**Background**

Farms and spraying contractors work fields that are too small, wet or steep for a tractor sprayer. They need an agricultural spraying drone: a battery multicopter that carries crop liquid, flies set tracks low over the field and travels to the next one in a van. The maker builds outdoor power equipment. It has casting, forging, machining, sheet-metal, tube, welding, moulding, composite and electronics lines, and the usual suppliers of motors, sensors and rubber.

**Goals**

- Carry 20 L (20 kg) of liquid.
- Fly for 0.12 h on one battery at full load, drawing 5,500 W at 52.2 V.
- Spray up to 20 L/min in total, with the left and right halves controlled separately.
- Cover a strip 5 m wide from 3 m above the crop, with droplets adjustable in flight from 100 to 400 microns.
- Sense obstacles ahead and behind, and height above the crop, in dust and spray.
- Report the liquid left during flight.
- Let the tank come out for washing.
- Let one person fold it without tools and move it across a yard.

**Constraints**

- Volume: 20,000 a year.
- Size in flight, rotors turning: within 3.0 x 3.0 m. Folded: within 1.1 x 1.1 x 0.9 m.
- Mass with battery and empty tank: 40 kg at most.
- Hard landing with a full tank: 3 g.
- Battery: the existing 14-cell flight pack, 52.2 V, 15.5 Ah, 6.6 kg, 134 x 224 x 248 mm plus its handle. It drops in from above onto a blade connector, latches by its two sides, and holds its own fuse, protection and power switch.
- Environment: outdoors and wet, with rain, dust, fertiliser and pesticide, and hosing down after work.

# The design

**Four rotors in a three-metre square**

I size for the worst aircraft that the brief allows: 40 kg plus 20 kg of liquid. That is 60 x 9.81 / 4 = 147 N of lift from each of four rotors.

Hover power falls as disc area grows, so I use most of the square. Four propellers of 1,270 mm sweep 5.07 m². Propellers of 1,500 mm would need 2 x 1.5 m plus a gap, over 3.0 m. Six rotors would let the drone land after losing one, but in an even ring in the same square they can be only about 0.95 m across. Their 4.25 m² costs sqrt(5.07 / 4.25) = 1.09 times the ideal power, and there are two more arms to fold. I take four, but then a dead motor brings the drone down. Whether the buyer allows that or wants six is still open. The flight controller holds it in the mapped field and stops it short of people ahead or behind, at a distance to be worked out. Nothing looks sideways, so the pilot must also keep the field clear.

The pack holds 52.2 x 15.5 = 809 Wh, and 0.12 h at 5,500 W uses 660 Wh of it. At an estimated 1,500 rpm (157 rad/s), a quarter of 5,500 W is at most 8.8 N m a rotor; at the 6.0 kW expected below it is 9.5 N m. I choose direct-drive outrunner sets with a 100 x 28 mm stator, rated 10 N m and 18 N m peak. That is thin on an estimated speed, so the windings' heat in a loaded hover must be worked out. A gearbox would save motor mass but add a wet, dusty gear train at every arm's end.

Each rotor turns in two sealed 6002 bearings, 20 mm apart. A washer on the shaft's foot carries the lift into the bearing stack, which pushes up against a lip in the cast base. The blades are glass-filled nylon and pivot on 8 mm shoulder screws. The shoulder stands 5 mm deep in a bored hub seat, to keep the blade's pull, an estimated 3.5 kN at full speed, off the thread. But it acts 6 mm above that seat, so the bending of screw and seat has to be calculated. Sprung friction washers hold a blade where it is put.

**Arms that pass each other**

Folded at one height, the front and rear arms would lie in the same space beside the body. So the frame slopes. The front arms start at 541 mm and droop 8 degrees; the rear arms start at 382 mm and rise 6 degrees. Open, the rotors end within 3 mm of one height. Folded, one tube passes above the other with about 185 mm between their axes, or 145 mm of clear space. The rear pair folds first.

The arm is stock carbon tube, 40 x 37 mm. The rear rotor is 667 mm from the fold, which makes 147 x 0.667 = 98 N m there. Where the tube leaves its cast root the lever is 539 mm: 79 N m over a section modulus of 1,683 mm³ is 47 MPa, and twice that at double lift. What the tube bears, above all at the notch of the controller's slot, isn't shown yet and needs its own sum. The root swings on a 10 mm pin in plastic bushes and closes on a broad stop face. A sprung hook wedges it shut. Threaded collars would also do, but they can be left half tightened. An inductive sensor in each fork reports a root that is off its stop.

For the body I consider a single casting, a welded tube frame, and two castings joined by rails. One casting would be over 700 mm long and need a very large die. A welded frame would need its arm seats machined after welding. I use two die-cast tubs, the front one also carrying the power and distribution boards, and two extruded rails of 24 x 56 mm. The rear arm puts 98 x cos 50° = 63 N m along a rail at the fold. With 7,300 mm³ that is 9 MPa. At the tank-lock holes the rotor's lever is 670 mm: at most 98 N m on about 5,200 mm³, or 19 MPa, against 170 MPa yield. The rail's middle hollow carries the rear arms' wires.

**Liquid that is weighed and stays put**

The tank sits between the tubs, with the liquid close below the middle of the four rotors, so emptying it hardly shifts the balance. The battery stands ahead of it.

A float alone only says "empty", so the tank rests on three 50 kg load cells. Full, it weighs about 23 kg. At 3 g the rear cell takes 43 % of 677 N, or 291 N, against 490 N rated. Screws or straps would falsify the weighing. Instead a sprung plunger through each rail reaches 16 mm into a pocket in the tank with 1.5 mm of play beneath it: free to be weighed, unable to lift out. Drawn and turned a quarter, each plunger parks.

The tank is blow-moulded HDPE, which suits the chemicals and a hollow this shape. Two pumps hang on its sump, one for each side of the aircraft. Each turns its impeller by magnets through a closed plastic cup, so no shaft seal meets the liquid. Strainers and float switch go in from outside.

**Droplets**

Nozzles on a boom set droplet size by orifice and pressure, clog, and need a boom that folds. I use a spinning disc under each motor, where the downwash carries the spray into the crop. A 70 mm disc at 12,000 rpm has an edge speed of π x 0.07 x 200 = 44 m/s, and changing the speed changes the droplets. Each has a solenoid valve close by, to stop dripping. A pump, one channel of the flow meter and a tee on the rail feed the front and rear discs of one side.

**Power and wiring**

5,500 W is 105 A. I size the wiring for 115 A, or 29 A for each arm, through AWG10 leads inside the tube. Each speed controller is clamped on its arm, 175 or 228 mm from the rotor, with short phase leads and its finned lid in the downwash. Wires and hose cross the fold in slack loops, and a rubber bung grips them at the tube's end. One radar looks forward and one rearward and down, a stereo camera looks ahead, and two satellite antennas give position and heading.

**Making and assembling 20,000 a year**

With 80,000 arms a year, dies and moulds pay. Forks, roots, mounts, hubs and heat sinks are A380 die castings with draft, machined only at bearings, pins, seats and screw holes. Controller trays, stalks and guides are glass-filled nylon, wetted pump and disc parts glass-filled polypropylene, covers ASA. The skids are bent 6061 tube.

The tubs and rails go together first, then forks, skids, guides, load cells and boards. Arms arrive complete but for their latches and propellers, and are pinned on. Covers, tank, battery and propellers follow. In service the battery comes out before the tank, because the pumps reach under it.

**Check against the brief**

- 20 L: met. The shell holds about 34 L and nothing but the load cells warns of overfilling. So the flight controller blocks take-off above 20 kg of liquid.
- 0.12 h at 5,500 W: probably missed on power, to be tested, and the tightest target. At 56 kg, the sum of the pieces plus 20 kg of liquid, the ideal hover power is already 3.7 kW, so propellers, motors and controllers together would have to reach about 67 %, with nothing left for pumps and discs. I expect a higher draw, nearer the 115 A (6.0 kW) that the wiring is sized for. At 6.0 kW, 0.12 h takes 720 of the pack's 809 Wh and leaves 11 % to land on, against 18 % at 5,500 W. Will the buyer accept that, if a hover test confirms the 6.0 kW? Less would take larger propellers on longer arms, with the flying and folded sizes checked again.
- 20 L/min: each channel of the flow meter reads up to 12 L/min; what the pumps deliver through the hoses is to be tested. Separate sides: met.
- Strip width and droplet size: to be tested.
- Obstacle and height sensing: fitted; to be tested in dust and spray.
- Liquid left: weighed by three cells; accuracy to be tested.
- Tank out for washing: met, but two hoses must be pulled off barbs and a plug parted, and cleaning a strainer means undoing two screws.
- Folding without tools: met. Latches, blades and clips work by hand.
- Moving across a yard: not met, and to be tested. Two 65 mm wheels touch down when the nose is lifted, but there is no tow handle: one person has to hold up the front brace, with about half of the 36 kg on it. The skids need a tow handle that folds out and locks, long enough to lighten that load.
- Size in flight: met, about 2.62 x 2.70 m against 3.0 x 3.0 m.
- Folded: met, about 0.97 x 0.93 x 0.80 m against 1.1 x 1.1 x 0.9 m.
- Mass: 33.4 kg is the budget. Adding up the pieces gives nearer 36 kg, to be weighed. Both are under 40 kg.
- 3 g landing: the skid tube reaches about 110 MPa by hand sum, against 240 MPa yield. Its bolt holes and a landing on one skid must still go into that sum; the whole aircraft is to be tested.
- Battery: to be checked on the existing pack. Drawn at its full 134 x 224 x 248 mm, it drops onto its socket, but the two guides stand 212 mm apart and need the 6 mm recesses that are drawn in its sides.
- Wet and chemicals: not met, and to be tested. Bearings and pumps are sealed. The controllers' boxes have gaskets but open into the arm tubes, whose outer ends are not closed, and the power and distribution boards sit under covers without gaskets. Both are risks when hosing down. So all these boards, the controllers' too, get a waterproof polyurethane coating, masked at the sockets and wire pads, and their plugs get contact grease. The controllers' wire joints are brushed over after soldering, before the heat sinks go on. Whether this withstands hosing and pesticide is for the test to show.
- 20,000 a year: the processes suit it, but cycle times and the number of dies and moulds are needed to show it.

One weak spot remains at the folds: the sensor reads the root, not the latch. An arm that is closed but not fully hooked would pass, so the latches belong on the pilot's preflight list. The sensor must see the hook itself fully home, or keep the motors locked.

The model that follows has neither the tow handle nor a sensor that sees the hook, and doesn't yet show the flight locks or the boards' coating and grease. Release waits for all three steps:

1. Redraw the folds and skids.
2. Prove the three flight locks in trials, and the coated boards under hosing and pesticide.
3. Finish the open sums on heat and strength, and settle the power question and the number of rotors, before blade moulds are ordered.

design.py (build123d, millimetres) builds the pieces and their assembly, and ends with product, the parts list, where each made piece names the folder of its shop programs. Its other words: bodies: what moves as one, the first standing still; joins: how the copies of a body hold; joints: a tree, each at 0 in the pose drawn; flexible: thin and springy; stops: copies that meet at the end of a range; springs: their two ends; order: each copy with the way it comes from, and how far; show: about six seconds of the product at work; carries: the load of its use; yearly: how many are made in a year; spec: the ratings, loads, sizes and flows of such a product; drives: what moves each axis; tools: tool points with their payload; balances: it walks, flies, swims or balances; harnesses: wires and cables with their ends, holds and runs, cut to length; tolerances: datums, sizes and fits that matter, by piece. Part 1 of 4:

FILE: design.py
"""Agricultural spraying drone: a folding quadcopter with a 20 litre tank and four rotary atomizers. X is forward, Y left, Z up."""

import math
from collections import defaultdict
from functools import cache, partial

from build123d import *


DRAFT, STOCK = 1, 0.5  # degrees on cast and moulded walls; left on castings for turning
PITCH = {3: 0.5, 4: 0.7, 5: 0.8, 6: 1, 8: 1.25}  # ISO coarse threads
CLEAR = {3: 3.4, 4: 4.5, 5: 5.5, 6: 6.6}  # ISO 273 medium clearance holes
PILOT = {5: 3.8, 6: 4.6}  # cored ahead of the tap drill
SIDES = (1, -1)  # left, right
UP, DOWN = (0, 0, 1), (0, 0, -1)

# Arms: the root on the left side, heading, rise, length to the rotor, fold (anticlockwise is plus), controller from the rotor
ARM = {
    "front": dict(root=(352, 175, 541), heading=59, rise=-8, length=621, fold=117, controller=175),
    "rear": dict(root=(-250, 170, 382), heading=130, rise=6, length=667, fold=-124, controller=228),
}
TUBE_D, TUBE_BORE = 40, 37  # stock carbon tube 40 x 37
TUBE_START, TUBE_SHORT = 75, 24  # from the fold's stop face, and short of the rotor's axis
BUNG_X, BUNG_L, BUNG_Z, BUNG_HOLES = 88, 10, -3, {"wires": (8, 10), "hose": (-7, 12)}  # each hole's offset toward the fold pin and its size
TUBE_SLOT = (50, 18)  # lets the wires up into the controller

# Frame: two die-cast tubs, open on top, and two sloping rails
TUB = {
    "front": dict(way=1, bay=280, far=385, floor=458, rim=580, grommet=(304, 130)),
    "rear": dict(way=-1, bay=-180, far=-318, floor=342, rim=420, grommet=(-268, 76)),
}
TUB_WALL, TUB_FLOOR, TUB_PAD, TUB_BOSS, TUB_CORNER = 3, 3, 7.5, 10, 9
CHEEK_LENGTH, CHEEK_INSIDE, CHEEK_DRAFT, CHEEK_CORNER = 56, 121.5, {"front": 0.5, "rear": 0.6}, 10
CHEEK_WALL, CHEEK_RAMP = {"front": 6, "rear": 6.5}, (85, 110)  # between these y the bay wall grows so thick, to lead the arm's moment into the cheek
RAIL_Y, RAIL_Z, RAIL_SLOPE = 140, 427, 14  # the centre line at x = 0
RAIL_W, RAIL_H, RAIL_WALL, RAIL_FLANGE, RAIL_DUCT = 24, 56, 1.8, 5, 30
RAIL_GAP = 13  # between a rail's end and the tub's wall
RAIL_BOLTS, RAIL_BOLT_Z = (24, 46), 20.5  # from the tub's wall; above and below the centre line, so that each head bears on a flange and a web
COVER_SCREWS = (-30, 40)  # along each arm pad
WALL_PORTS, LINK_PORT = {"left": (86, 552), "right": (-86, 552)}, (-80, 510)  # y and z of the cable ports in the front wall
PORT_D, SMALL_PORT_D, DUCT_PORT, SCALE_PORT_Z = 18, 14, 24, 534
RADAR_PORT = (-296, 36)  # in the rear floor

# Fold: fork, root and latch
PIN_Y, PIN_D, BUSH_D, BUSH_L = 36, 10, 12, 15
PIN_POSITION = 0.08  # of the fold pin's holes from the stop faces, so that the faces close flat at the latch
FORK_DEPTH, FORK_WEDGE, FORK_FLOOR, FORK_HALF, FORK_GAP, FORK_EAR = 34, 7, 5, 30, 23.5, 13
FORK_SPAN, FORK_SLOT, FORK_SLOT_DEPTH, FORK_CORNER = (-28, 52), 23, 15, 4.5
FORK_SCREWS = [(x, y) for x in (-15, PIN_Y) for y in (-12, 12)]
SENSOR_AT, SENSOR_TAIL, SENSOR_TIP = 4, 14, 33  # the arm sensor, across the fork
ROOT_LENGTH, ROOT_D, ROOT_FLANGE, ROOT_BORE, KNUCKLE_D, KNUCKLE_HALF = 128, 47, 56, 40.2, 21, 22.4
ROOT_CORE = [(0, 4), (TUBE_BORE / 2 - 0.9, 4), (TUBE_BORE / 2, TUBE_START + 0.4), (ROOT_BORE / 2 - 0.4, ROOT_LENGTH), (0, ROOT_LENGTH)]
ROOT_WINDOW = (10, 70, 13)  # from, to, half width: hose and wires leave underneath
LATCH_PIVOT, LATCH_BACK, LATCH_OPEN, LATCH_W, LATCH_LUG, LATCH_PIN = (33, -31), -48, 11.8, 24, 8.2, 5  # a sprung hook with a self-locking wedge
HOOK_FACE = [(-6, 10), (-7, 13.5), (-7.15, 17)]  # from foot to tip: the outer half drops freely behind the fork's lip, the inner half wedges on it
LATCH_PROFILE = [(-15, 0), (113, 0), (112.8, 8), (60, 8), (38, 22.5), (28, 22.5), (17, 13), (3, 10), *HOOK_FACE, (-10.5, 17), (-14.8, 9)]
HEEL_SPAN, HEEL_W, HEEL_GAP = (1.5, 7.5), 5, 2  # with the arm folded, the latch's heel stops on the root's flange and keeps the spring pressed
SPRING_X, SPRING_D, SPRING_WIRE, SPRING_FITTED, SPRING_FREE = 70, 7, 0.8, 21, 27

# Rotor drive; heights are from the arm's axis
SPLIT, MOUNT_D, MOUNT_TOP, MOUNT_DECK, MOUNT_WALL, MOUNT_NECK, CAP_FLOOR = 0.5, 108, 42, 4.5, 2.2, -100, -28
MOUNT_RIB, MOUNT_PEG, NECK_BOSS = -28, -72, 12
NECK_SCREWS = [(-89, 28 * s) for s in SIDES]
RIB_SCREWS = [(MOUNT_RIB, 29 * s) for s in SIDES]
MOTOR_CIRCLE = 50  # four M5
BASE_D, BASE_FLANGE, BASE_TOP = 112, 3.5, 83
DRAIN_SPAN, DRAIN_W, DRAIN_H = (26, 37.5), 6, 3  # four ways out of the base's well, under the stator's seat
BEARING, BEARING_SEAT = (15, 32, 9), 31.98  # 6002, sealed on both sides: bore, outside, width
SPACER_L, OUTER_SPACER, INNER_SPACER, SHAFT_PRESS = 20, (28, 31.8), (15.2, 19), 0.02
STACK_TOP = MOUNT_TOP + 2 * BEARING[2] + SPACER_L
STATOR_D, STATOR_H, STATOR_BORE, STATOR_SEAT, STATOR_Z, STATOR_SLOTS, POLES = 100, 28, 64, 64.08, 56, 36, 42
LEAD_X, LEAD_Z = 64, 49.5  # where the phase leads leave the stator
RING_D, BELL_D, BELL_SKIRT, BELL_BAND, BELL_ROOF, BELL_TOP = 111, 117, 54, 3.5, 95, 101
SHAFT_HEAD = (20, 3)
HUB_CIRCLE, CAP_CIRCLE = 34, 88
FAN_PROFILE = [(23, 98), (51.5, 98), (67.1, 89.7), (68, 80), (70, 80), (69, 91), (52, 100), (23.1, 100)]
HUB_SIZE, HUB_SEAT, CLAMP_Z, CLAMP_TOP = (116, 40), 112, 127, 132
BOLT_D, BOLT_L, BOLT_THREAD = 8, 25, 11  # ISO 7379 shoulder screw, M6: its shoulder stands in the hub and takes the blade's pull there
BOLT_SEAT, HUB_FOOT = CLAMP_TOP - BOLT_L, CLAMP_TOP - BOLT_L - BOLT_THREAD
PROP_D, BLADE_PIVOT, BLADE_Z, BLADE_ROOT, BLADE_EYE, BLADE_FOLD, BLADE_STOW = 1270, 40, 118, 10, 36, 100, 87
DISC_SPRING, SPRUNG_Z, SPRUNG_H = (16, 8.2, 0.6, 1.05), BLADE_Z + BLADE_ROOT / 2 + 3, 1.6  # DIN 2093 B 16; a pair presses each blade's washers with 330 N
# Blade sections: distance from the pivot, chord, thickness, pitch angle, leading edge ahead of the pivot line
BLADE_ROWS = [(16, 32, 8.6, 0, 15), (45, 40, 8.4, 9, 18), (85, 68, 7.4, 19, 27), (135, 90, 6.4, 19, 34), (205, 92, 5.6, 15.5, 35), (285, 83, 4.9, 12.5, 32),
              (370, 71, 4.2, 10.5, 27), (450, 58, 3.5, 9, 21), (520, 46, 2.9, 8, 14), (567, 35, 2.4, 7.5, 7), (PROP_D / 2 - BLADE_PIVOT, 20, 2, 7, -3)]
BLADE_FLUTES = [(-5, 95), (2.5, 105), (10, 110)]  # offset and length
BLADE_SPLAY = {"front": 0, "rear": 14}  # folded blades lie so far outboard of their arm
HUB_TURN = {("front", 1): 0, ("front", -1): 90, ("rear", 1): 90, ("rear", -1): 0}  # the blades stand along or across their arm

# Speed controller, on top of the arm
ESC_SIZE, ESC_FLOOR, ESC_RIM, ESC_WALL, ESC_GASKET, ESC_LID, ESC_FINS = (136, 66), 21, 49, 3, 3, 3, 62
ESC_LID_Z = ESC_RIM + ESC_GASKET - 1  # the foam gasket is squeezed by a third
ESC_BOARD, ESC_BOARD_Z, BOARD_T = (124, 56), 36, 1.6
ESC_SCREWS = [(56 * a, 22 * b) for a in SIDES for b in SIDES]
ESC_PAD, ESC_PAD_X, ESC_PAD_SQUEEZE, FET_H = (30, 42, 2), 31, 0.4, 2.3  # the heat sink presses the pad onto the six TOLL transistors
ESC_PAD_Z = ESC_BOARD_Z + BOARD_T + FET_H - ESC_PAD_SQUEEZE
ESC_FEED_X, ESC_SPRAY_X, ESC_PHASE_X, WIRE_HOLE = -15, -3.5, 52, 3.6  # wire pads
FEED_HOLES, PHASE_HOLES = [(-2.5, 4.5 * s) for s in SIDES], [(0, 8.5 * k) for k in (1, 0, -1)]
STRAP_X, STRAP_Y, STRAP_EAR, PHASE_Z = 48, 27.5, 4, 41.5
PHASE_SLOT, PHASE_GRIP, SADDLE_GAP, SADDLE_RIM = (30, 9), 5, 2, 4  # the seals round the phase leads and round the tube's slot

# Atomizer; heights are from the arm's axis
DISC_X, DISC_D, DISC_Z, DISC_VANES, VANE_TOP, DISC_HUB, CONE_TOP = -20, 70, -218, 24, -211.5, -205, -195
STALK_ROWS = [(-175, 0, 57), (-85, 1.5, 52), (-58, 10, 34), (CAP_FLOOR, 10, 32)]  # height, offset from the disc's axis, diameter
STALK_FOOT, STALK_TOP_X = STALK_ROWS[0][0], STALK_ROWS[-1][1]
STALK_WALL, STALK_SCREW_Y, STALK_CIRCLE, GATE_LAND = 2.4, 10, 66, 34.5
VALVE_X, VALVE_SEAT, VALVE_Z, VALVE_SCREW_Y = 54, 40, -108, 17  # from the disc's axis
FEED_D, FEED_SEAT, FEED_Z, FEED_BEND, FEED_START, FEED_TOP = 10, 9.92, -186, 20, 14, -122
FEED_PATH = [(FEED_START, 0, FEED_Z), (VALVE_X, 0, FEED_Z), (VALVE_X, 0, FEED_TOP)]
SPINNER_L, SPINNER_SCREW_Y, VALVE_TOP, VALVE_BARB, VALVE_SOCKET, HOSE_D = 52, 11, 20, 32, (4.5, 5), 12

# Landing gear: each hoop lies in one leaning plane; its corners are x and the height in that plane
LEG_D, LEG_WALL, LEG_BEND, SKID_Y, HOOP_LEAN = 22, 1.5, 50, 205, 8
HOOP = [(355, 439), (466, 0), (322, 0), (238, 55), (-150, 55), (-232, 0), (-368, 0), (-228, 320)]
SOCKET_DEPTH, SOCKET_D, SOCKET_FLANGE, SOCKET_BOLT = 50, 30, 6, 30
SOCKET_SCREWS = [(-16, -45), (16, -45), (0, -68)]  # from the leg's top, on the left side
BRACE_D, BRACE_Z, SADDLE_H, SADDLE_LEAN = 14, {"front": 285, "rear": 184}, 17, 7.5
WHEEL_AT, WHEEL_D, WHEEL_W, WHEEL_PLATE, WHEEL_CORNER, WHEEL_BOLTS = (-421, 34), 65, 20, 2.5, 8, (172, 228)  # the bolts by their angle round the rear bend

# The tank is filled to 20 L at most; its shell holds about 34 L
# Tank: three faceted bodies; corners (x, y, z) on the left side, before the edge radius is added
TANK_EDGE, TANK_BLEND, TANK_LIP, TANK_WALL = 18, 4, 6, 3
TANK_TOP = [(-200, 0, 452), (-228, 0, 478), (-230, 0, 618), (-195, 0, 638), (15, 0, 638), (104, 0, 620), (112, 0, 512), (-128, 0, 452),
            (-224, 108, 480), (-226, 104, 612), (-190, 96, 634), (12, 96, 634), (100, 96, 615), (108, 108, 515),
            (-186, 140, 456), (-208, 140, 482), (-208, 140, 602), (8, 140, 618), (84, 140, 598), (92, 140, 511), (-128, 140, 456)]
TANK_WAIST = [(-156, 0, 490), (-156, 0, 350), (-102, 0, 268), (-10, 0, 240), (96, 0, 240), (104, 24, 285), (104, 24, 545),
              (-152, 94, 490), (-150, 94, 355), (-98, 94, 278), (-10, 94, 255), (84, 94, 255), (98, 94, 305), (100, 94, 545)]
SUMP_X, SUMP_HALF, SUMP_DRAFT = 70, 50, 2
SUMP_SIDE = SUMP_X - SUMP_HALF * math.tan(math.radians(SUMP_DRAFT))
TANK_SUMP = [(-42, 0, 295), (38, 0, 142), (SUMP_X, 0, 134), (SUMP_X, 0, 295),
             (-38, SUMP_HALF, 295), (42, SUMP_HALF, 142), (SUMP_SIDE, SUMP_HALF, 137), (SUMP_SIDE, SUMP_HALF, 295)]
FILLER_X, FILLER_D, FILLER_TOP, LID_SKIRT, LID_GASKET = -146, 110, 684, 20, 3
THREAD_Z, THREAD_LEAD, THREAD_H, LID_Z, LID_TURN = FILLER_TOP - 11, 12, 2.5, FILLER_TOP + LID_GASKET - 1, 85  # the foam gasket is squeezed by a third
LID_SEAL = (FILLER_D - 12, FILLER_D + 2.4)  # its edge stays behind the cap's lugs
SCALE_X, SCALE_D, SCALE_H, SCALE_SOCKET_Z, SCALE_RISE, SCALE_SCREWS, REAR_SCALE_X = 100, 23, 14, 6, 17, 30, -188  # load cells
LOCK_X, LOCK_PLAY, LOCK_SCREWS = -12, 1.5, [(16 * s, 0) for s in SIDES]  # a sprung plunger through each rail keeps the tank in, with play for the weighing
LOCK_POCKET, POCKET_BACK, POCKET_CORNER, POCKET_DRAFT = (30, 26), 89, 6, 2  # the plunger's pocket in the tank's waist: width and height, y of its back
PLUNGER_D, PLUNGER_TIP, PLUNGER_END, PLUNGER_CHAMFER, PLUNGER_STROKE, PLUNGER_PARKED = 8, -56, 46, 0.6, 21, 19  # its ends are from the rail's outer face
PLUNGER_CLIP, HANDLE_D, HANDLE_L, HANDLE_Z = (7, 14, 0.9), 4, 40, 40  # DIN 6799: groove, outside, thickness
PLUNGER_COIL, PLUNGER_WIRE, PLUNGER_FITTED, PLUNGER_FREE = 10.6, 0.8, 33, 44
PLUNGER_SEAT, LOCK_BOSS = PLUNGER_CLIP[2] + PLUNGER_FITTED, 15
PUMP_Y, PUMP_Z, PUMP_CIRCLE, PUMP_FACE, PUMP_OUTLET, PUMP_INLET = 33, 154, 61, 19, (14, 48, 12), 20
PUMP_STUB, PUMP_FLANGE, PUMP_L, PUMP_TURN = -14, PUMP_FACE + 6.5, 84, {1: -50, -1: 68}  # both outlets point up and outboard
PUMP_BACK, PUMP_EAR, INLET_COLLAR, INLET_CORD = 2, 6, (23, 0.5), 2  # the collar, across and its end, pushes the inlet's O-ring into the pump's seat
SUMP_WALL_Z, SUMP_PORT, SEAT_GLAND, SEAT_INSERT = -6, 25, (23.2, -2.4), (3, 4, 6)  # in the pump's frame; the gland, across and its floor, squeezes that ring by a fifth
INLET_BORE, STRAINER_D, STRAINER_L, STRAINER_RIM, STRAINER_NECK = 14, 16, 38, 1.5, 6  # the strainer's neck is pushed into the inlet's taper
STRAINER_STOP = PUMP_STUB - STRAINER_RIM - 0.4  # the seat's shoulder, which keeps it there
SPINDLE_Z, SPINDLE_L, THRUST_Z, MAGNET, MAGNET_Z = 6, 35, 13, (10, 22, 16), 17  # the impeller's ring magnet: bore, outside, length
IMPELLER_Z, IMPELLER_TOP = 14, 34.7
CARBON_BUSH, CARBON_FLANGE = (4.1, 7, 20), (10, 1)  # bore, outside, length; its flange runs on the ceramic thrust washer
FLOAT_AT, FLOAT_D, FLOAT_PORT, FLOAT_SEAL, FLOAT_END = (46, SUMP_HALF + TANK_EDGE, 195), 16, 23, (-7, 2.5), 18  # the switch and its seal go in from outside
METER_AT, METER_SEAT, METER_SCREWS, METER_BARB = (104 + TANK_EDGE, 0, 322), 9, 22, (36, 11, 13)
TANK_PLUG = (225, 0, 358)  # where the tank's leads unplug
TEE_X, TEE = 80, (20, 11, 22)  # the run lies so far outboard and below the rail; length of each barb

# Battery, its guides, and the clips that hold the folded arms
BATTERY = dict(x=207, length=134, half=112, bottom=380, top=628)
GUIDE_X, GUIDE_W, GUIDE_Z, GUIDE_IN, GUIDE_OUT, GUIDE_NOTCH = 184, 60, (418, 602), 106, 172, 43
HANGER_X, HANGER_OUTLINE = -45, [(-13, -96), (13, -96), (14, -20), (28, 30), (-28, 30), (-14, -20)]
CLIP_W, CLIP_WALL, CLIP_JAW, CLIP_SCREWS = 16, 4, 7.5, 39  # in a hard grade, 74 Shore D, it holds with about 60 N
CLIP_LIP, CLIP_TURN = [(0, 17), (10, 18.5), (30, 34)], -7  # one side of the mouth, which faces the way that the arm swings in

# Covers, radars and boards
COVER_WALL, COVER_EDGE, COVER_HOLE = 2.5, 8, 3.8
HOOD = [(290, 150, 570), (372, 102, 570), (470, 75, 570), (507, 37, 570), (293, 124, 616), (366, 94, 616), (448, 58, 608), (472, 30, 602), (300, 78, 634), (432, 42, 634)]
CHIN = [(372, 101, 595), (467, 73, 595), (503, 36, 595), (372, 101, 540), (467, 73, 540), (503, 36, 540), (372, 86, 490), (455, 62, 492), (484, 34, 492), (372, 60, 441), (420, 44, 443)]
TAIL = [(-256, 90, 410), (-308, 50, 410), (-266, 62, 464), (-300, 40, 458)]
TAIL_SLOT = (-246, 14)  # round the rear load cell and its lead
PLUG_BAY = (326, 36)  # the recess for the battery's plug
FACE_SCREW = (101, 488)
STEREO_Z, STEREO_Y, STEREO_SEAT, LAMP_AT, LAMP_D, LAMP_SEAT = 560, 24, 490, (55, 558), 20, 468
CAMERA_AT, CAMERA_SCREW_Y, GIMBAL_SEAT, GIMBAL_SCREWS = (462, 0, 494), 8.5, 472, [(26, 519), (42, 519)]
CAMERA_WINDOW = (17, 456, 518)  # half width, from, to
STEREO_SCREWS = [(14 * s, 540) for s in SIDES]
LAMP_SCREW_DROP = 17
RADAR_X, RADAR_Z, RADAR_D, RADAR_BASE, RADAR_CIRCLE, RADAR_SCREW_Z = 412, 652, 100, 12, 68, 17
RADOME = {"front": 130, "rear": 84}
RADAR_FEET, RADAR_SEAT, RADAR_DROP, REAR_RADAR_Y = 16, 8, 61, 44
AERIAL_AT, AERIAL_D = (336, 84, 652), 36
POWER_BOARD, POWER_AT, POWER_POSTS = (84, 112), (333, 0, 528), [(x, 22 * s) for x in (-8, 36) for s in SIDES]
SOCKET_PINS, SOCKET_HOLE = [(0, 16 * s) for s in SIDES], 6
SOCKET_X, ARM_PLUG_X = -27, {"front": 18, "rear": -20}  # sockets on the power board
MAIN_BOARD, MAIN_Z, MAIN_STANDOFF = (120, 100), 526, 10
MAIN_POSTS = [(55 * a, 45 * b) for a in SIDES for b in SIDES]
MODULES, MODULE_SIZE, MODULE_SCREWS = {"Avionics module": (-23, 22), "Radio module": (23, 22)}, (42, 34, 16), 16
MAIN_PLUGS = {"link": (-51, -6), "left": (52, 19), "right": (-52, 22), "tank": (0, -42), "nose": (-16, 45), "radar": (22, 45)}

# The nets of each plug and row of wire pads, from pin 1 on
CAN = ["CANH", "CANL"]
PINS = {
    "arm": ["VBAT", "GND", *CAN],
    "phases": ["PHASE_U", "PHASE_V", "PHASE_W"],
    "spray": ["VSPRAY", "GND", "DISC_PWM", "VVALVE", "VALVE"],
    "link": ["VAUX", "VAUX", "CANH", "GND", "GND", "CANL"],
    "left": ["+12V", "GND", "LATCH_FL", "+12V", "GND", "LATCH_RL", "+5V", "GND", "SCALE_L", "VRADAR", "GND", *CAN, None],
    "right": ["+12V", "GND", "LATCH_FR", "+12V", "GND", "LATCH_RR", "+5V", "GND", "SCALE_R", "+5V", "GND", "SCALE_B"],
    "tank": ["VPUMP_L", "GND", "PUMP_L", "VPUMP_R", "GND", "PUMP_R", "+12V", "GND", *CAN, "EMPTY", "GND"],
    "nose": ["+12V", "GND", *CAN, "+12V", "GND", "VIDEO", "TILT", "+12V", "LAMP", "+12V", "LAMP"],
    "radar": ["VRADAR", "GND", *CAN],
}


# ---------------------------------------------------------------- features


def sin(angle):
    return math.sin(math.radians(angle))


def cos(angle):
    return math.cos(math.radians(angle))


def tan(angle):
    return math.tan(math.radians(angle))


def ring_of(diameter, count, start=0):
    return [(diameter / 2 * cos(start + 360 * k / count), diameter / 2 * sin(start + 360 * k / count)) for k in range(count)]


def point(place, *xyz):
    return (place * Pos(*xyz)).position


def heading(place, *xyz):
    return point(place, *xyz) - place.position


def outline(corners, radius=0):
    area = sum(a[0] * b[1] - a[1] * b[0] for a, b in zip(corners, [*corners[1:], corners[0]]))
    with BuildSketch() as sketch:
        Polygon(*(corners if area > 0 else corners[::-1]), align=None)
        if radius:
            fillet(sketch.vertices(), radius)
    return sketch.sketch


def rect(x0, x1, y0, y1, radius=0):
    return outline([(x0, y0), (x1, y0), (x1, y1), (x0, y1)], radius)


def centred(length, width, radius=0):
    return rect(-length / 2, length / 2, -width / 2, width / 2, radius)


def oval(length, width):
    with BuildSketch() as sketch:
        SlotOverall(length, width)
    return sketch.sketch


def grown(sketch, amount):
    with BuildSketch() as wider:
        add(sketch)
        offset(amount=amount, kind=Kind.INTERSECTION)
    return wider.sketch


def pad(sketch, z0, z1, draft=DRAFT, mode=Mode.ADD, on=Plane.XY):
    """An extrusion that has the sketch's size at z0 and narrows by its draft toward z1."""
    height = abs(z1 - z0)
    if draft < 0:
        sketch, z0, z1, draft = grown(sketch, height * tan(-draft)), z1, z0, -draft
    with BuildPart(mode=Mode.PRIVATE) as prism:
        extrude(sketch, amount=height, dir=UP, taper=draft)
        if draft and z1 < z0:
            mirror(about=Plane.XY.offset(height / 2), mode=Mode.REPLACE)
    add(on.offset(min(z0, z1)) * prism.part, mode=mode)


def pocket(sketch, z0, z1, draft=DRAFT, on=Plane.XY):
    pad(sketch, z0, z1, draft, Mode.SUBTRACT, on)


def hollow(sketch, z0, z1, radius):
    """A pocket whose floor blends into its walls."""
    with BuildPart() as room:
        pad(sketch, z0, z1)
        fillet(room.edges().group_by(Axis.Z)[-1 if z1 > z0 else 0], radius)
    return room.part


def posts(spots, diameter, z0, z1, draft=DRAFT, mode=Mode.ADD, on=Plane.XY):
    """Round bosses that have their diameter at z0 and narrow by their draft toward z1."""
    height, foot = abs(z1 - z0), (Align.CENTER, Align.CENTER, Align.MIN)
    with Locations(*[on.location * Location((x, y, z0), (0 if z1 > z0 else 180, 0, 0)) for x, y in spots]):
        if draft:
            Cone(diameter / 2, diameter / 2 - height * tan(draft), height, align=foot, mode=mode)
        else:
            Cylinder(diameter / 2, height, align=foot, mode=mode)


def cored(spots, diameter, z0, z1, draft=0, on=Plane.XY):
    posts(spots, diameter, z0, z1, draft, Mode.SUBTRACT, on)


def turned(profile, mode=Mode.ADD, on=Plane.XY):
    """A profile of (radius, height), revolved."""
    revolve(on.location * (Plane.XZ * outline(profile)), Axis(on.origin, on.z_dir), mode=mode)


def sleeve(bore, outside, z0, z1):
    turned([(bore / 2, z0), (outside / 2, z0), (outside / 2, z1), (bore / 2, z1)])


def faceted(corners, edge, both=True):
    """The faceted body over these corners and their mirror images, grown by the radius of its edges."""
    with BuildPart() as body:
        ConvexPolyhedron(sorted({(x, y * s, z) for x, y, z in corners for s in (SIDES if both else (1,))}))
        offset(amount=edge, kind=Kind.ARC)
    return body.part


def hole(at, along, d, depth, **more):
    return dict(at=tuple(Vector(at)), along=tuple(Vector(along)), d=d, depth=depth, **more)


def tapped(at, along, size, depth, pitch=None):
    fine = {"pitch": pitch} if pitch else {}
    pitch = pitch or PITCH[size]
    return hole(at, along, round(size - pitch, 1), depth + 2 * pitch, tap=size, tap_depth=depth, **fine)


def mirrored(holes, axis):
    flip = lambda v: tuple(-c if k == axis else c for k, c in enumerate(v))
    return [{**h, "at": flip(h["at"]), "along": flip(h["along"])} for h in holes]


def drill(holes):
    """Cuts a table of holes, each with its drill point; threads are plain, at the major diameter."""
    cutters = []
    for h in holes:
        r, depth = h.get("ream", h["d"]) / 2, h["depth"]
        mouth = h.get("tap", 2 * r) / 2
        sunk = h.get("countersink", 0) / 2
        profile = [(0, -0.5), (sunk, -0.5), (sunk, 0), (mouth, sunk - mouth)] if sunk else [(0, -0.5), (mouth, -0.5)]
        profile += [(mouth, h["tap_depth"]), (r, h["tap_depth"])] if "tap" in h else []
        face = Face(Wire.make_polygon([(x, 0, z) for x, z in profile + [(r, depth), (0, depth + 0.6 * r)]]))
        cutters.append(Plane(h["at"], z_dir=h["along"]) * Solid.revolve(face, 360, Axis.Z))
    add(cutters, mode=Mode.SUBTRACT)


CENTRE = [(0, 0)]
ALONG_Y = Plane((0, 0, 0), x_dir=(1, 0, 0), z_dir=(0, 1, 0))  # its y is -Z


# ---------------------------------------------------------------- places that several pieces share


def arm_place(end, side=1):
    """On the fold's stop face: x out along the tube, z up along the fold pin and the rotor's shaft."""
    (x, y, z), arm = ARM[end]["root"], ARM[end]
    return Pos(x, y * side, z) * Rot(0, 0, arm["heading"] * side) * Rot(0, -arm["rise"], 0)


def fold_side(end, side=1):
    return side * TUB[end]["way"]


def fork_seat(side=1):
    return Pos(0, 0, -FORK_DEPTH) * Rot(-FORK_WEDGE * side, 0, 0)


def fork_place(end, side=1):
    return arm_place(end, side) * Plane((0, 0, 0), x_dir=(0, fold_side(end, side), 0), z_dir=(1, 0, 0)).location


def folded_tube(end, x):
    """Where the left tube's axis crosses x when the arm is folded."""
    place = arm_place(end) * Pos(0, PIN_Y * fold_side(end)) * Rot(0, 0, ARM[end]["fold"]) * Pos(0, -PIN_Y * fold_side(end))
    along = heading(place, 1, 0, 0)
    return place.position + along * ((x - place.position.X) / along.X)


def rail_z(x):
    return RAIL_Z + x * tan(RAIL_SLOPE)


def on_rail(x, side=1, face=1):
    """On the rail's top (face 1) or underside (-1), with z out of it."""
    return Pos(x, RAIL_Y * side, rail_z(x) + face * RAIL_H / 2 / cos(RAIL_SLOPE)) * Rot(0, -RAIL_SLOPE, 0) * Rot(90 - 90 * face, 0, 0)


def rail_bolts(end):
    return [(x, rail_z(x) + s * RAIL_BOLT_Z) for x in (TUB[end]["bay"] - TUB[end]["way"] * d for d in RAIL_BOLTS) for s in SIDES]


def pad_point(end, along, inset=0):
    """A point of the left arm pad's top edge, in plan."""
    seat, angle = (fork_place(end) * fork_seat()).position, ARM[end]["heading"]
    out, along = (TUB[end]["rim"] - seat.Z) * tan(DRAFT) - inset, along * fold_side(end)
    return seat.X + out * cos(angle) - along * sin(angle), seat.Y + out * sin(angle) + along * cos(angle)


def tub_plan(end, wall=0, pad_wall=0, radius=TUB_CORNER, cheek_wall=0):
    tub, (x, y) = TUB[end], pad_point(end, 0, pad_wall)
    left = [(tub["bay"] + tub["way"] * thick, at) for thick, at in zip((wall, cheek_wall), CHEEK_RAMP) if cheek_wall]
    left += [(at, y - (at - x) / tan(ARM[end]["heading"])) for at in (tub["bay"] + tub["way"] * cheek_wall, tub["far"] - tub["way"] * wall)]
    return outline(left + [(a, -b) for a, b in left[::-1]], radius)


def cover_screws(end):
    return [(x, y * s) for x, y in (pad_point(end, along, TUB_PAD / 2) for along in COVER_SCREWS) for s in SIDES]


def front_wall(z):
    """On the front tub's forward wall: x to the left, y up, z forward."""
    tub = TUB["front"]
    return Plane((tub["far"] - (tub["rim"] - z) * tan(DRAFT), 0, z), x_dir=(0, 1, 0), z_dir=(cos(DRAFT), 0, -sin(DRAFT))).location


def hoop_place(side=1):
    return Pos(0, SKID_Y * side, LEG_D / 2) * Rot(90 + HOOP_LEAN * side, 0, 0)


def leg_end(end):
    """In the hoop's plane: at the top of a leg, with z down along it and y square to the plane."""
    top, foot = (Vector(p) for p in (HOOP[:2] if end == "front" else HOOP[:-3:-1]))
    return Plane(top, x_dir=Vector(UP).cross(foot - top), z_dir=foot - top).location


def leg_at(end, z, side=1):
    place = hoop_place(side) * leg_end(end)
    along = heading(place, 0, 0, 1)
    return place.position + along * ((z - place.position.Z) / along.Z)


def socket_screws(end, side=1):
    top = leg_at(end, TUB[end]["floor"])
    return [(top.X + x, (top.Y + y) * side) for x, y in SOCKET_SCREWS]


def wheel_bolts():
    (x0, _), (x1, y1) = HOOP[-2:]
    centre = x0 + LEG_BEND / math.tan(math.atan2(y1, x1 - x0) / 2)
    return [(centre + LEG_BEND * cos(a), LEG_BEND + LEG_BEND * sin(a)) for a in WHEEL_BOLTS]


def pump_place(side):
    """Ahead of the sump's forward wall: y up and outboard, z forward along the impeller's spindle."""
    return Pos(SUMP_X, 0, PUMP_Z) * Rot(0, 0, SUMP_DRAFT * side) * Pos(TANK_EDGE - SUMP_WALL_Z, PUMP_Y * side) * Plane.YZ.location * Rot(0, 0, PUMP_TURN[side])


LEDGE_Z = on_rail(SCALE_X).position.Z + SCALE_RISE + SCALE_H
CLIP_REACH = round(folded_tube("front", GUIDE_X).Y - GUIDE_OUT, 1)
HANGER_OUT = round(folded_tube("rear", HANGER_X).Y - CLIP_REACH, 1)


# ---------------------------------------------------------------- frame


def frame_holes(end):
    tub, seat = TUB[end], fork_place(end) * fork_seat()
    inward, through = heading(seat, 0, 0, -1), (tub["way"], 0, 0)
    left = [tapped(point(seat, x, y), inward, 6, TUB_PAD + 2) for x, y in FORK_SCREWS]
    left += [tapped(point(seat, SENSOR_AT, 0), inward, 8, TUB_PAD + 2, pitch=1)]
    left += [tapped((x, y, tub["floor"]), UP, 6, TUB_BOSS + 2) for x, y in socket_screws(end)]
    left += [tapped((x, y, tub["rim"]), DOWN, 3, 8) for x, y in cover_screws(end) if y > 0]
    left += [hole((*tub["grommet"], tub["floor"]), UP, PORT_D, 5), hole((tub["bay"], RAIL_Y + 1, rail_z(tub["bay"])), through, DUCT_PORT, CHEEK_WALL[end] + 3)]
    middle = [hole(((tub["bay"] + tub["far"]) / 2, 0, tub["floor"]), UP, 6, 5)]  # drain
    if end == "front":
        wall = front_wall(MAIN_Z)
        back = heading(wall, 0, 0, -1)
        left += [tapped(point(wall, x, y), back, 3, 5) for x, y in MAIN_POSTS if x > 0]
        left += [tapped(point(front_wall(FACE_SCREW[1]), FACE_SCREW[0], 0), back, 3, 7)]
        left += [hole((tub["bay"], RAIL_Y, SCALE_PORT_Z), through, 10, CHEEK_WALL[end] + 3)]
        middle += [hole(point(front_wall(z), y, 0), back, PORT_D, 5) for y, z in WALL_PORTS.values()] + [hole(point(front_wall(LINK_PORT[1]), LINK_PORT[0], 0), back, SMALL_PORT_D, 5)]
        left += [tapped((POWER_AT[0] + x, y, tub["floor"] + TUB_BOSS), DOWN, 4, TUB_BOSS + 2) for x, y in POWER_POSTS if y > 0]
    else:
        middle += [tapped((REAR_SCALE_X, 0, tub["rim"]), DOWN, 6, 10), hole((*RADAR_PORT, tub["floor"]), UP, SMALL_PORT_D, 5)]
    return left + mirrored(left, 1) + middle


def cheek_holes(end):
    return [tapped((x, (RAIL_Y - RAIL_W / 2) * s, z), (0, -s, 0), 5, 10) for x, z in rail_bolts(end) for s in SIDES]


def rail_seat(end):
    """The milled seat on a cheek: where it ends near the tub's wall, and how high it goes."""
    tub = TUB[end]
    return tub["bay"] - tub["way"], min(rail_z(tub["bay"]) + RAIL_H / 2 + 12, tub["rim"] + 0.5)


def frame(end, machined):
    tub = TUB[end]
    way, bay, floor, rim = tub["way"], tub["bay"], tub["floor"], tub["rim"]
    seat, lean = RAIL_Y - RAIL_W / 2, (rim - floor) * tan(CHEEK_DRAFT[end])
    with BuildPart() as part:
        pad(tub_plan(end), rim, floor)
        fillet(part.edges().group_by(Axis.Z)[0], 2)
        for s in SIDES:  # cheeks for the rails
            pad(rect(bay - way * CHEEK_LENGTH, bay + way * 5, (CHEEK_INSIDE - lean) * s, (seat + 0.3 + lean) * s, 2.5), rim, floor, CHEEK_DRAFT[end])
        add(hollow(tub_plan(end, TUB_WALL, TUB_PAD, 4, CHEEK_WALL[end]), rim, floor + TUB_FLOOR, 1.5), mode=Mode.SUBTRACT)
        for s in SIDES:
            posts(socket_screws(end, s), 12.5, floor + 1, floor + TUB_BOSS, 3)
            cored(socket_screws(end, s), PILOT[6], floor + TUB_BOSS, floor + 1.5, 2)
        if end == "front":
            posts([(POWER_AT[0] + x, y) for x, y in POWER_POSTS], 10, floor + 1, floor + TUB_BOSS, 3)
        else:
            pad(rect(bay - 2.8, REAR_SCALE_X - 6.5, -6.5, 6.5), rim, floor + 1, -DRAFT)  # pillar for the rear load cell
            cored([(REAR_SCALE_X - 0.5, 0)], 9, floor, rim - 11, DRAFT)
            cored([(REAR_SCALE_X, 0)], PILOT[6], rim, rim - 8, 2)
        if machined:
            stop, top = rail_seat(end)
            for s in SIDES:
                pocket(rect(stop, bay - way * 90, seat * s, (seat + 30) * s, CHEEK_CORNER), floor - 1, top, 0)
            drill(frame_holes(end) + cheek_holes(end))
    return part.part


def make_front_frame(machined=True):
    return frame("front", machined)


def make_rear_frame(machined=True):
    return frame("rear", machined)


def rail_cells():
    """The three hollows of the extrusion as (from, to) in height; the middle one is the cable duct."""
    web = RAIL_DUCT / 2 + RAIL_WALL
    return [(RAIL_FLANGE - RAIL_H / 2, -web), (-RAIL_DUCT / 2, RAIL_DUCT / 2), (web, RAIL_H / 2 - RAIL_FLANGE)]


def rail_ends():
    return [(TUB[end]["bay"] - TUB[end]["way"] * RAIL_GAP) / cos(RAIL_SLOPE) for end in ("rear", "front")]


def rail_place(side=1):
    return Pos(0, RAIL_Y * side, RAIL_Z) * Rot(0, -RAIL_SLOPE, 0)


def lock_place(side=1):
    """On the rail's outer face, at its lowest hollow: x along the rail, z outboard."""
    return rail_place(side) * outboard(LOCK_X, RAIL_W / 2, -RAIL_BOLT_Z, side)


def rail_holes():
    own = rail_place().inverse()
    across = rail_bolts("front") + rail_bolts("rear") + [(x, rail_z(x) + s * RAIL_BOLT_Z) for x in (GUIDE_X, HANGER_X) for s in SIDES]
    holes = [hole(point(own, x, RAIL_Y + RAIL_W / 2, z), (0, -1, 0), CLEAR[5], RAIL_W + 1) for x, z in across]
    holes += [tapped(point(own * on_rail(SCALE_X), s * SCALE_SCREWS, 0), DOWN, 4, 7) for s in SIDES]
    holes += [hole(point(own * lock_place(), x, y), (0, -1, 0), d, RAIL_W + 1) for d, spots in ((PLUNGER_D + 0.2, CENTRE), (CLEAR[4], LOCK_SCREWS)) for x, y in spots]
    return holes + [tapped(point(own * on_rail(TEE_X, face=-1), 0, 0), UP, 4, 7)]


def make_side_rail():
    start, stop = rail_ends()
    with BuildPart() as part:
        pad(centred(RAIL_W, RAIL_H, 2), start - 20, stop + 20, 0, on=Plane.YZ)
        for low, high in rail_cells():
            pocket(rect(RAIL_WALL - RAIL_W / 2, RAIL_W / 2 - RAIL_WALL, low, high, 1), start - 20, stop + 20, 0, on=Plane.YZ)
        for at, keep in ((start, Keep.TOP), (stop, Keep.BOTTOM)):  # both ends stand plumb
            split(bisect_by=Plane((at, 0, 0), z_dir=(cos(RAIL_SLOPE), 0, -sin(RAIL_SLOPE))), keep=keep)
        drill(rail_holes())
    return part.part


def scale_top():
    return Rot(0, RAIL_SLOPE, 0) * Pos(0, 0, SCALE_RISE)


def scale_seat_holes():
    return [hole((s * SCALE_SCREWS, 0, 4), DOWN, CLEAR[4], 5) for s in SIDES] + [tapped(scale_top().position, heading(scale_top(), *DOWN), 6, 8)]


def make_scale_seat(machined=True):
    with BuildPart() as room:
        pad(centred(32, RAIL_W - 6, 2), 0, 30, 2)
        split(bisect_by=Plane(scale_top()).offset(-6), keep=Keep.BOTTOM)
    with BuildPart() as part:
        pad(centred(38, RAIL_W - 0.6, 4), 0, 30, 1.5)
        split(bisect_by=Plane(scale_top()), keep=Keep.BOTTOM)  # level on the sloping rail
        pad(centred(2 * SCALE_SCREWS + 14, RAIL_W, 5), 0, 4, 2)
        add(room.part, mode=Mode.SUBTRACT)
        if machined:
            drill(scale_seat_holes())
    return part.part


def plunger_profile():
    r, c = PLUNGER_D / 2, PLUNGER_CHAMFER
    return [(0, PLUNGER_TIP), (r - c, PLUNGER_TIP), (r, PLUNGER_TIP + c), (r, PLUNGER_END - c), (r - c, PLUNGER_END), (0, PLUNGER_END)]


def plunger_holes():
    return [hole((0, PLUNGER_D / 2, HANDLE_Z), (0, -1, 0), HANDLE_D, PLUNGER_D + 1)]


def make_lock_plunger():
    groove, outside, thick = PLUNGER_CLIP
    with BuildPart() as part:
        turned(plunger_profile())
        turned([(groove / 2, -0.05), (outside / 2, -0.05), (outside / 2, thick), (groove / 2, thick)], Mode.SUBTRACT)
        drill(plunger_holes())
    return part.part


def make_plunger_housing():
    stop, under = PLUNGER_CLIP[2] + PLUNGER_STROKE, HANDLE_Z - HANDLE_D / 2
    floor, top = under - 1.5, under + PLUNGER_STROKE - 0.5
    with BuildPart() as part:
        turned([(0, 0), (10, 0), (9.7, stop + 1), (8.3, stop + 4), (7.9, top), (0, top)])
        posts(LOCK_SCREWS, 9, 0, LOCK_BOSS)
        pad(oval(2 * LOCK_SCREWS[0][0] + 11, 11), 0, 2.5, 2)
        fillet(part.edges(Select.NEW).filter_by_position(Axis.Z, 2.4, 2.6), 0.8)
        pad(centred(2 * LOCK_SCREWS[0][0], 2), 0, LOCK_BOSS - 2)
        cored(LOCK_SCREWS, 3.6, 0, LOCK_BOSS, 0.6)
        cored(CENTRE, PLUNGER_CLIP[1] + 1.2, 0, stop, 0.6)  # the clip stops on this bore's end before the spring is solid
        cored(CENTRE, PLUNGER_COIL + 1, stop, PLUNGER_SEAT, 0.6)
        cored(CENTRE, PLUNGER_D + 0.7, floor, PLUNGER_SEAT, DRAFT)
        cored(CENTRE, PLUNGER_COIL + 0.6, top, floor, 0.6)
        pocket(centred(HANDLE_D + 1, HANDLE_L), top, floor, 0.6)  # the handle lies in this slot while the tank is locked
        pocket(centred(HANDLE_L, HANDLE_D + 0.6), top, under + PLUNGER_PARKED, 10)  # drawn and turned a quarter, it parks in this notch
    return part.part


def make_plunger_spring():
    with BuildPart() as part:
        sleeve(PLUNGER_COIL - 2 * PLUNGER_WIRE, PLUNGER_COIL, 0, PLUNGER_FITTED)
    return part.part


def clip_screws(end, x):
    return [(0, folded_tube(end, x).Z - rail_z(x) + s * CLIP_SCREWS) for s in SIDES]


def rail_box(shape, inside_y, outside_y, screws):
    """A moulded box, open toward the rail, with two bolt wells and two bosses for an arm clip."""
    depth, seat, bolts = outside_y - inside_y, RAIL_Y + RAIL_W / 2 - inside_y, [(0, s * RAIL_BOLT_Z) for s in SIDES]
    with BuildPart() as part:
        pad(shape, 0, depth)
        chamfer(part.edges().group_by(Axis.Z)[-1], 1.5)
        add(hollow(grown(shape, -2.8), 0, depth - 3, 1.2), mode=Mode.SUBTRACT)
        posts(bolts, 15, seat, depth - 1, -DRAFT)
        posts(screws, 8, depth - 12, depth - 1, -DRAFT)
        cored(bolts, 10.4, depth, seat + 4, DRAFT)
        cored(bolts, CLEAR[5], depth, seat)
        cored(screws, 3.5, depth, depth - 12, 0.6)
    return part.part


def guide_notch():
    with BuildPart() as notch:
        pad(centred(GUIDE_W + 8, 2 * GUIDE_NOTCH + 4), 0, RAIL_Y + RAIL_W / 2 - GUIDE_IN, 3)
    return notch.part


def guide_outline():
    return rect(-GUIDE_W / 2, GUIDE_W / 2, *(z - rail_z(GUIDE_X) for z in GUIDE_Z), 6)


def make_battery_guide():
    with BuildPart() as part:
        add(rail_box(guide_outline(), GUIDE_IN, GUIDE_OUT, clip_screws("front", GUIDE_X)))
        add(guide_notch(), mode=Mode.SUBTRACT)
    return part.part


def make_clip_hanger():
    return rail_box(outline(HANGER_OUTLINE, 6), RAIL_Y + RAIL_W / 2, HANGER_OUT, clip_screws("rear", HANGER_X))


def make_arm_clip():
    foot = CLIP_WALL - CLIP_REACH
    with BuildPart() as part:
        for s in SIDES:
            top = s * CLIP_W / 2
            posts(CENTRE, TUBE_D + 2 * CLIP_JAW, 0, top)
            pad(rect(-CLIP_REACH, foot, -CLIP_SCREWS - 7, CLIP_SCREWS + 7, 1), 0, top, 0)
            for y in SIDES:  # two struts
                pad(outline([(foot - 1, 20 * y), (foot - 1, 24 * y), (-17, 13 * y), (-19, 9 * y)]), 0, top)
        for s in SIDES:
            cored(CENTRE, TUBE_D, 0, s * CLIP_W, -5)
        pocket(Rot(0, 0, CLIP_TURN) * outline(CLIP_LIP + [(x, -y) for x, y in CLIP_LIP[::-1]]), -CLIP_W, CLIP_W, 0)
        cored([(s * CLIP_SCREWS, 0) for s in SIDES], CLEAR[4], -CLIP_REACH, foot, on=Plane.YZ)
    return part.part


# ---------------------------------------------------------------- folds


def fork_holes(side=1):
    seat = fork_seat(side)
    holes = [hole(point(seat, x, y), heading(seat, *UP), CLEAR[6], FORK_FLOOR + 1) for x, y in FORK_SCREWS]
    holes += [hole(point(seat, SENSOR_AT, 0), heading(seat, *UP), 9, FORK_FLOOR + 1)]
    return holes + [hole((PIN_Y, FORK_HALF * side, 0), (0, -side, 0), PIN_D - 0.2, 2 * FORK_HALF + 3, ream=PIN_D, countersink=PIN_D + 1)]


@cache
def make_left_fork(machined=True):
    (left, right), seat = FORK_SPAN, Plane(fork_seat())
    with BuildPart() as rooms:
        pad(rect(left + 6, FORK_SLOT - 3.5, 4 - FORK_HALF, FORK_HALF - 4, 3), 0, -40)
        pad(rect(FORK_SLOT + 0.4, right - 3.5, 0.5 - FORK_GAP, FORK_GAP - 0.5, FORK_CORNER), 0, -40)
        split(bisect_by=seat.offset(FORK_FLOOR))
    with BuildPart() as ears:
        for s in SIDES:
            pad(rect(PIN_Y - 20, PIN_Y + 20, (FORK_GAP - 0.5) * s, FORK_HALF * s), 0, FORK_EAR + 1)
        posts([(PIN_Y, 0)], 2 * FORK_EAR, -40, 40, 0, Mode.INTERSECT, ALONG_Y)
    with BuildPart() as lip:  # the latch wedges behind it, with 2 left to take up tolerance and wear
        pad(rect(left - 8, left + 2, -LATCH_W / 2 - 1, LATCH_W / 2 + 1, 1), 0, -9)
        split(bisect_by=Plane((left - 10, 0, -6.4), z_dir=(sin(4.5), 0, cos(4.5))))
    with BuildPart() as part:
        pad(rect(left, right, -FORK_HALF, FORK_HALF, 2.5), 0, -40)
        split(bisect_by=seat)
        add([ears.part, lip.part])
        add(rooms.part, mode=Mode.SUBTRACT)
        if machined:
            pocket(rect(FORK_SLOT, right + 20, -FORK_GAP, FORK_GAP, FORK_CORNER), 20, -FORK_SLOT_DEPTH, 0)
            drill(fork_holes())
    return part.part


def other_hand(shape, plane):
    with BuildPart() as part:
        add(shape)
        mirror(about=plane, mode=Mode.REPLACE)
    return part.part


def make_right_fork(machined=True):
    return other_hand(make_left_fork(machined), Plane.XZ)


def root_holes():
    return [hole((0, PIN_Y, KNUCKLE_HALF), DOWN, BUSH_D - 0.2, 2 * KNUCKLE_HALF + 3, ream=BUSH_D, countersink=BUSH_D + 1), hole((*LATCH_PIVOT, LATCH_LUG / 2), DOWN, LATCH_PIN + 0.2, LATCH_LUG + 1)]

@cache
def make_arm_root_a(machined=True):
    r, (x0, x1, half) = ROOT_D / 2, ROOT_WINDOW
    with BuildPart() as part:
        for s in SIDES:
            posts([(0, PIN_Y)], KNUCKLE_D, 0, s * KNUCKLE_HALF)
            pad(rect(-4, 4, PIN_Y + 7, PIN_Y + KNUCKLE_D / 2 + 0.2), 0, s * 6, 0.6)  # land for the gate
            pad(outline([(0.3, 12), (0.3, PIN_Y), (4.5, PIN_Y + 8), (62, 12)]), 0, s * 18, 2)  # web to the knuckle
            pad(rect(LATCH_PIVOT[0] - 8.5, LATCH_PIVOT[0] + 8.5, LATCH_PIVOT[1] - 7, -14, 5), 0, s * LATCH_LUG / 2, 3)
        for s in SIDES:
            pocket(outline([(4.5, 13), (4.5, 24), (13, 34.5), (51, 13)], 2), s * 19, s * 2.5, 3)
            cored([(0, PIN_Y)], BUSH_D - 0.8, s * KNUCKLE_HALF, 0, 1.5)
        turned([(0, 0), (ROOT_FLANGE / 2, 0), (ROOT_FLANGE / 2, 5), (r, 9), (r, ROOT_LENGTH - 5), (r - 1, ROOT_LENGTH), (0, ROOT_LENGTH)], on=Plane.YZ)
        posts([(SPRING_X, 0)], 9, -r + 2, -r - 0.5, 0, on=ALONG_Y)  # seat and spigot for the latch spring
        posts([(SPRING_X, 0)], 5, -r, -r - 3.5, 4, on=ALONG_Y)
        turned(ROOT_CORE, Mode.SUBTRACT, Plane.YZ)
        pocket(rect(x0, x1, -half, half, 6), -r - 1, -6, 2)
        if machined:
            b = ROOT_BORE / 2
            turned([(0, TUBE_START), (b, TUBE_START), (b, ROOT_LENGTH - 0.5), (b + 0.5, ROOT_LENGTH), (0, ROOT_LENGTH)], Mode.SUBTRACT, Plane.YZ)
            drill(root_holes())
    return part.part


def make_arm_root_b(machined=True):
    return other_hand(make_arm_root_a(machined), Plane.XZ)


def latch_holes():
    return [hole((LATCH_PIVOT[0], LATCH_W / 2, LATCH_PIVOT[1] - LATCH_BACK), (0, -1, 0), LATCH_PIN, LATCH_W + 1)]


def make_arm_latch(machined=True):
    with BuildPart() as part:
        pad(outline(LATCH_PROFILE), -LATCH_W, LATCH_W, 0, on=Plane.XZ)
        pad(rect(-16, 114, -LATCH_W / 2, LATCH_W / 2, 4), 0, 24, 1.5, Mode.INTERSECT)
        pocket(rect(20, 52, -LATCH_LUG / 2 - 0.4, LATCH_LUG / 2 + 0.4, 1.5), 4, 24, -1)
        for s in SIDES:  # the shank is cored from the back, so that its flange lies on the side that is pulled
            pocket(Pos(2, 4.8 * s) * centred(28, 5, 2), 0, 6, 4)
        pocket(rect(46, 109, 3 - LATCH_W / 2, LATCH_W / 2 - 3, 1.5), 3, 24, -1)
        posts([(SPRING_X, 0)], 5, 2, 6, 4)
        pad(rect(*HEEL_SPAN, -HEEL_W / 2, HEEL_W / 2, 1), LATCH_PROFILE[-1][1], -LATCH_BACK - ROOT_FLANGE / 2 - HEEL_GAP, 2)
        if machined:
            drill(latch_holes())
    return part.part


def make_arm_bung():
    with BuildPart() as part:  # closes the tube's inner end, and grips the hose and the wires
        posts(CENTRE, TUBE_BORE + 0.3, 0, BUNG_L, 2)
        for y, d in BUNG_HOLES.values():
            cored([(y, BUNG_Z)], d, 0, BUNG_L, -DRAFT)
    return part.part


def make_latch_spring():
    with BuildPart() as part:
        sleeve(SPRING_D - 2 * SPRING_WIRE, SPRING_D, 0, SPRING_FITTED)
    return part.part


# ---------------------------------------------------------------- rotor drives


def mount_neck(way):
    """Half of the clamp round the tube, above (1) or below (-1) the split."""
    with BuildPart() as neck:
        posts(CENTRE, TUBE_D + 6, MOUNT_NECK, -40, 0, on=Plane.YZ)
        pad(rect(MOUNT_NECK + 0.3, -30, -40, 40), way * SPLIT, way * 30, 2, Mode.INTERSECT)
        pad(rect(MOUNT_NECK, -30, -35, 35, 7), way * SPLIT, way * 4.5, 2)
        posts(NECK_SCREWS, 11.5, way * SPLIT, way * NECK_BOSS, 3)
        cored(NECK_SCREWS, PILOT[5], way * NECK_BOSS, way * 2, 2)
    return neck.part


def motor_mount_holes():
    holes = [tapped((x, y, SPLIT), UP, 5, 13.5) for x, y in NECK_SCREWS + RIB_SCREWS]
    return holes + [hole((x, y, MOUNT_TOP), DOWN, CLEAR[5], MOUNT_DECK + 1) for x, y in ring_of(MOTOR_CIRCLE, 4, 45)]


def make_motor_mount(machined=True):
    roof = MOUNT_TOP - MOUNT_DECK
    with BuildPart() as rib:
        pad(rect(MOUNT_RIB - 1.5, MOUNT_RIB + 1.5, -50, 50), SPLIT, roof + 1, -DRAFT)
        posts(CENTRE, MOUNT_D - MOUNT_WALL, SPLIT, MOUNT_TOP, 1.5, Mode.INTERSECT)
    with BuildPart() as part:
        posts(CENTRE, MOUNT_D, SPLIT, MOUNT_TOP, 1.5)
        fillet(part.edges().group_by(Axis.Z)[-1], 3)
        add(mount_neck(1))
        cored(CENTRE, MOUNT_D - 2 * MOUNT_WALL, SPLIT, roof, 1.5)
        add(rib.part)
        posts(RIB_SCREWS, 9.5, SPLIT, roof + 1, -DRAFT)
        cored(RIB_SCREWS, 6, MOUNT_TOP, 20, 2)
        cored(CENTRE, TUBE_D, MOUNT_NECK - 1, -TUBE_SHORT, on=Plane.YZ)
        posts([(MOUNT_PEG, 0)], 5, TUBE_D / 2 + 1, TUBE_BORE / 2, 3)  # clocks the mount on the tube
        cored(CENTRE, 27, MOUNT_TOP, roof, 3)
        if machined:
            drill(motor_mount_holes())
    return part.part


def mount_cap_holes():
    holes = [hole((x, y, -SPLIT), DOWN, CLEAR[5], NECK_BOSS) for x, y in NECK_SCREWS] + [hole((x, y, -SPLIT), DOWN, CLEAR[5], -CAP_FLOOR) for x, y in RIB_SCREWS]
    return holes + [hole((DISC_X + STALK_TOP_X, s * STALK_SCREW_Y, CAP_FLOOR), UP, CLEAR[4], 4) for s in SIDES]


def cap_profile(wall=0, floor=0):
    r = MOUNT_D / 2 - wall
    return [(0, -SPLIT), (r, -SPLIT), (r - 0.4, -13), (r - 7.5, CAP_FLOOR + floor), (0, CAP_FLOOR + floor)]


def make_mount_cap(machined=True):
    with BuildPart() as part:
        turned(cap_profile())
        add(mount_neck(-1))
        turned(cap_profile(MOUNT_WALL, 3), Mode.SUBTRACT)
        pad(rect(MOUNT_RIB - 1.5, MOUNT_RIB + 1.5, -30, 30), -SPLIT, CAP_FLOOR + 2, -DRAFT)
        posts(RIB_SCREWS, 9.5, -SPLIT, CAP_FLOOR + 2, -DRAFT)
        cored(CENTRE, TUBE_D, MOUNT_NECK - 1, -TUBE_SHORT, on=Plane.YZ)
        cored([(DISC_X + STALK_TOP_X, 0)], 10, CAP_FLOOR, CAP_FLOOR + 3, 3)  # atomizer lead
        pocket(rect(14, 42, -10, 14, 8), CAP_FLOOR, CAP_FLOOR + 3, 3)  # hose and valve lead
        if machined:
            drill(mount_cap_holes())
    return part.part


def motor_base_holes():
    return [tapped((x, y, MOUNT_TOP), UP, 5, 13) for x, y in ring_of(MOTOR_CIRCLE, 4, 45)]


def motor_base_drains():
    with BuildPart() as part:
        for k in range(4):
            pad(Rot(0, 0, 90 * k) * rect(*DRAIN_SPAN, -DRAIN_W / 2, DRAIN_W / 2, 1.5), MOUNT_TOP - STOCK, MOUNT_TOP + BASE_FLANGE + DRAIN_H, 5)
    return part.part


def make_motor_base(machined=True):
    stock = 0 if machined else STOCK
    z0, z1, bore, seat = MOUNT_TOP - stock, MOUNT_TOP + BASE_FLANGE, BEARING_SEAT / 2, STATOR_SEAT / 2
    with BuildPart() as part:
        turned([(bore - 0.3, z0), (BASE_D / 2 + stock, z0), (BASE_D / 2 + stock / 2, z1), (seat + 2.5, z1), (seat + 2, STATOR_Z + stock), (seat + 0.8, STATOR_Z + stock), (seat + 0.3, BASE_TOP),
                (seat - 2.5, BASE_TOP), (seat - 3.2, z1), (bore + 4, z1), (bore + 3.3, BASE_TOP), (13.3, BASE_TOP), (13.5, STACK_TOP - stock), (bore - 0.9, STACK_TOP - stock)])
        for k in range(4):
            pad(Rot(0, 0, 45 + 90 * k) * rect(bore + 2, seat - 1, -4.8, 4.8), z1 - 1, MOUNT_TOP + 11, 2)
        cored(ring_of(MOTOR_CIRCLE, 4, 45), PILOT[5], MOUNT_TOP + 11, MOUNT_TOP + 1, 2)
        cored(ring_of(88, 12, 15), 12, z1, z0, 3)  # lightening
        add(motor_base_drains(), mode=Mode.SUBTRACT)
        if machined:
            turned([(0, z0), (bore + 0.5, z0), (bore, z0 + 0.5), (bore, STACK_TOP), (0, STACK_TOP)], Mode.SUBTRACT)  # N7 seat for two 6002 bearings
            turned([(seat, STATOR_Z), (seat + 5, STATOR_Z), (seat + 5, BASE_TOP), (seat - 0.5, BASE_TOP), (seat, BASE_TOP - 0.5)], Mode.SUBTRACT)
            drill(motor_base_holes())
    return part.part


def rotor_bell_holes():
    return [tapped((x, y, BELL_TOP), DOWN, 5, 12) for x, y in ring_of(HUB_CIRCLE, 4, 45)] + [tapped((x, y, BELL_ROOF), DOWN, 3, 5) for x, y in ring_of(CAP_CIRCLE, 4, 45)]


def make_rotor_bell(machined=True):
    stock = 0 if machined else STOCK
    r, seat, bore, under, ledge = BELL_D / 2, RING_D / 2, BEARING[0] / 2, BELL_ROOF - 4, STATOR_Z + STATOR_H + 1
    with BuildPart() as part:
        turned([(bore - 0.4, STACK_TOP - stock), (10, STACK_TOP - stock), (12, under), (seat - 3.5, under), (seat - 1.5, ledge - stock), (seat - 0.8, ledge - stock), (seat - 0.3, BELL_SKIRT),
                (r, BELL_SKIRT), (r - 0.6, 88), (r - 5, BELL_ROOF), (13.3, BELL_ROOF), (13, BELL_TOP), (bore - 0.8, BELL_TOP)])
        posts(ring_of(HUB_CIRCLE, 4, 45), 11, BELL_ROOF - 1, BELL_TOP, 3)
        cored(ring_of(HUB_CIRCLE, 4, 45), PILOT[5], BELL_TOP, under + 1.5, 2)
        for k in range(8):  # windows between the spokes
            pocket(Rot(0, 0, 22.5 + 45 * k) * outline([(26, -5), (48, -12), (48, 12), (26, 5)], 3), BELL_ROOF, under, 3)
        if machined:
            turned([(14, BELL_SKIRT), (seat + 0.5, BELL_SKIRT), (seat, BELL_SKIRT + 0.5), (seat, ledge), (14, ledge)], Mode.SUBTRACT)
            turned([(r - 0.3, BELL_SKIRT), (r + 1, BELL_SKIRT), (r + 1, BELL_SKIRT + BELL_BAND), (r - 0.3, BELL_SKIRT + BELL_BAND)], Mode.SUBTRACT)  # runs true, for balancing
            cored(CENTRE, BEARING[0] - SHAFT_PRESS, STACK_TOP, BELL_TOP)  # the shaft is pressed in
            drill(rotor_bell_holes())
    return part.part


def make_rotor_shaft():
    r, (head, high) = BEARING[0] / 2, SHAFT_HEAD
    foot, top = MOUNT_TOP + 0.5, BELL_TOP + high
    with BuildPart() as part:
        turned([(0, foot), (r - 0.5, foot), (r, foot + 0.5), (r, BELL_TOP), (head / 2, BELL_TOP), (head / 2, top), (0, top)])
        drill([tapped((0, 0, foot), UP, 6, 13)])
    return part.part
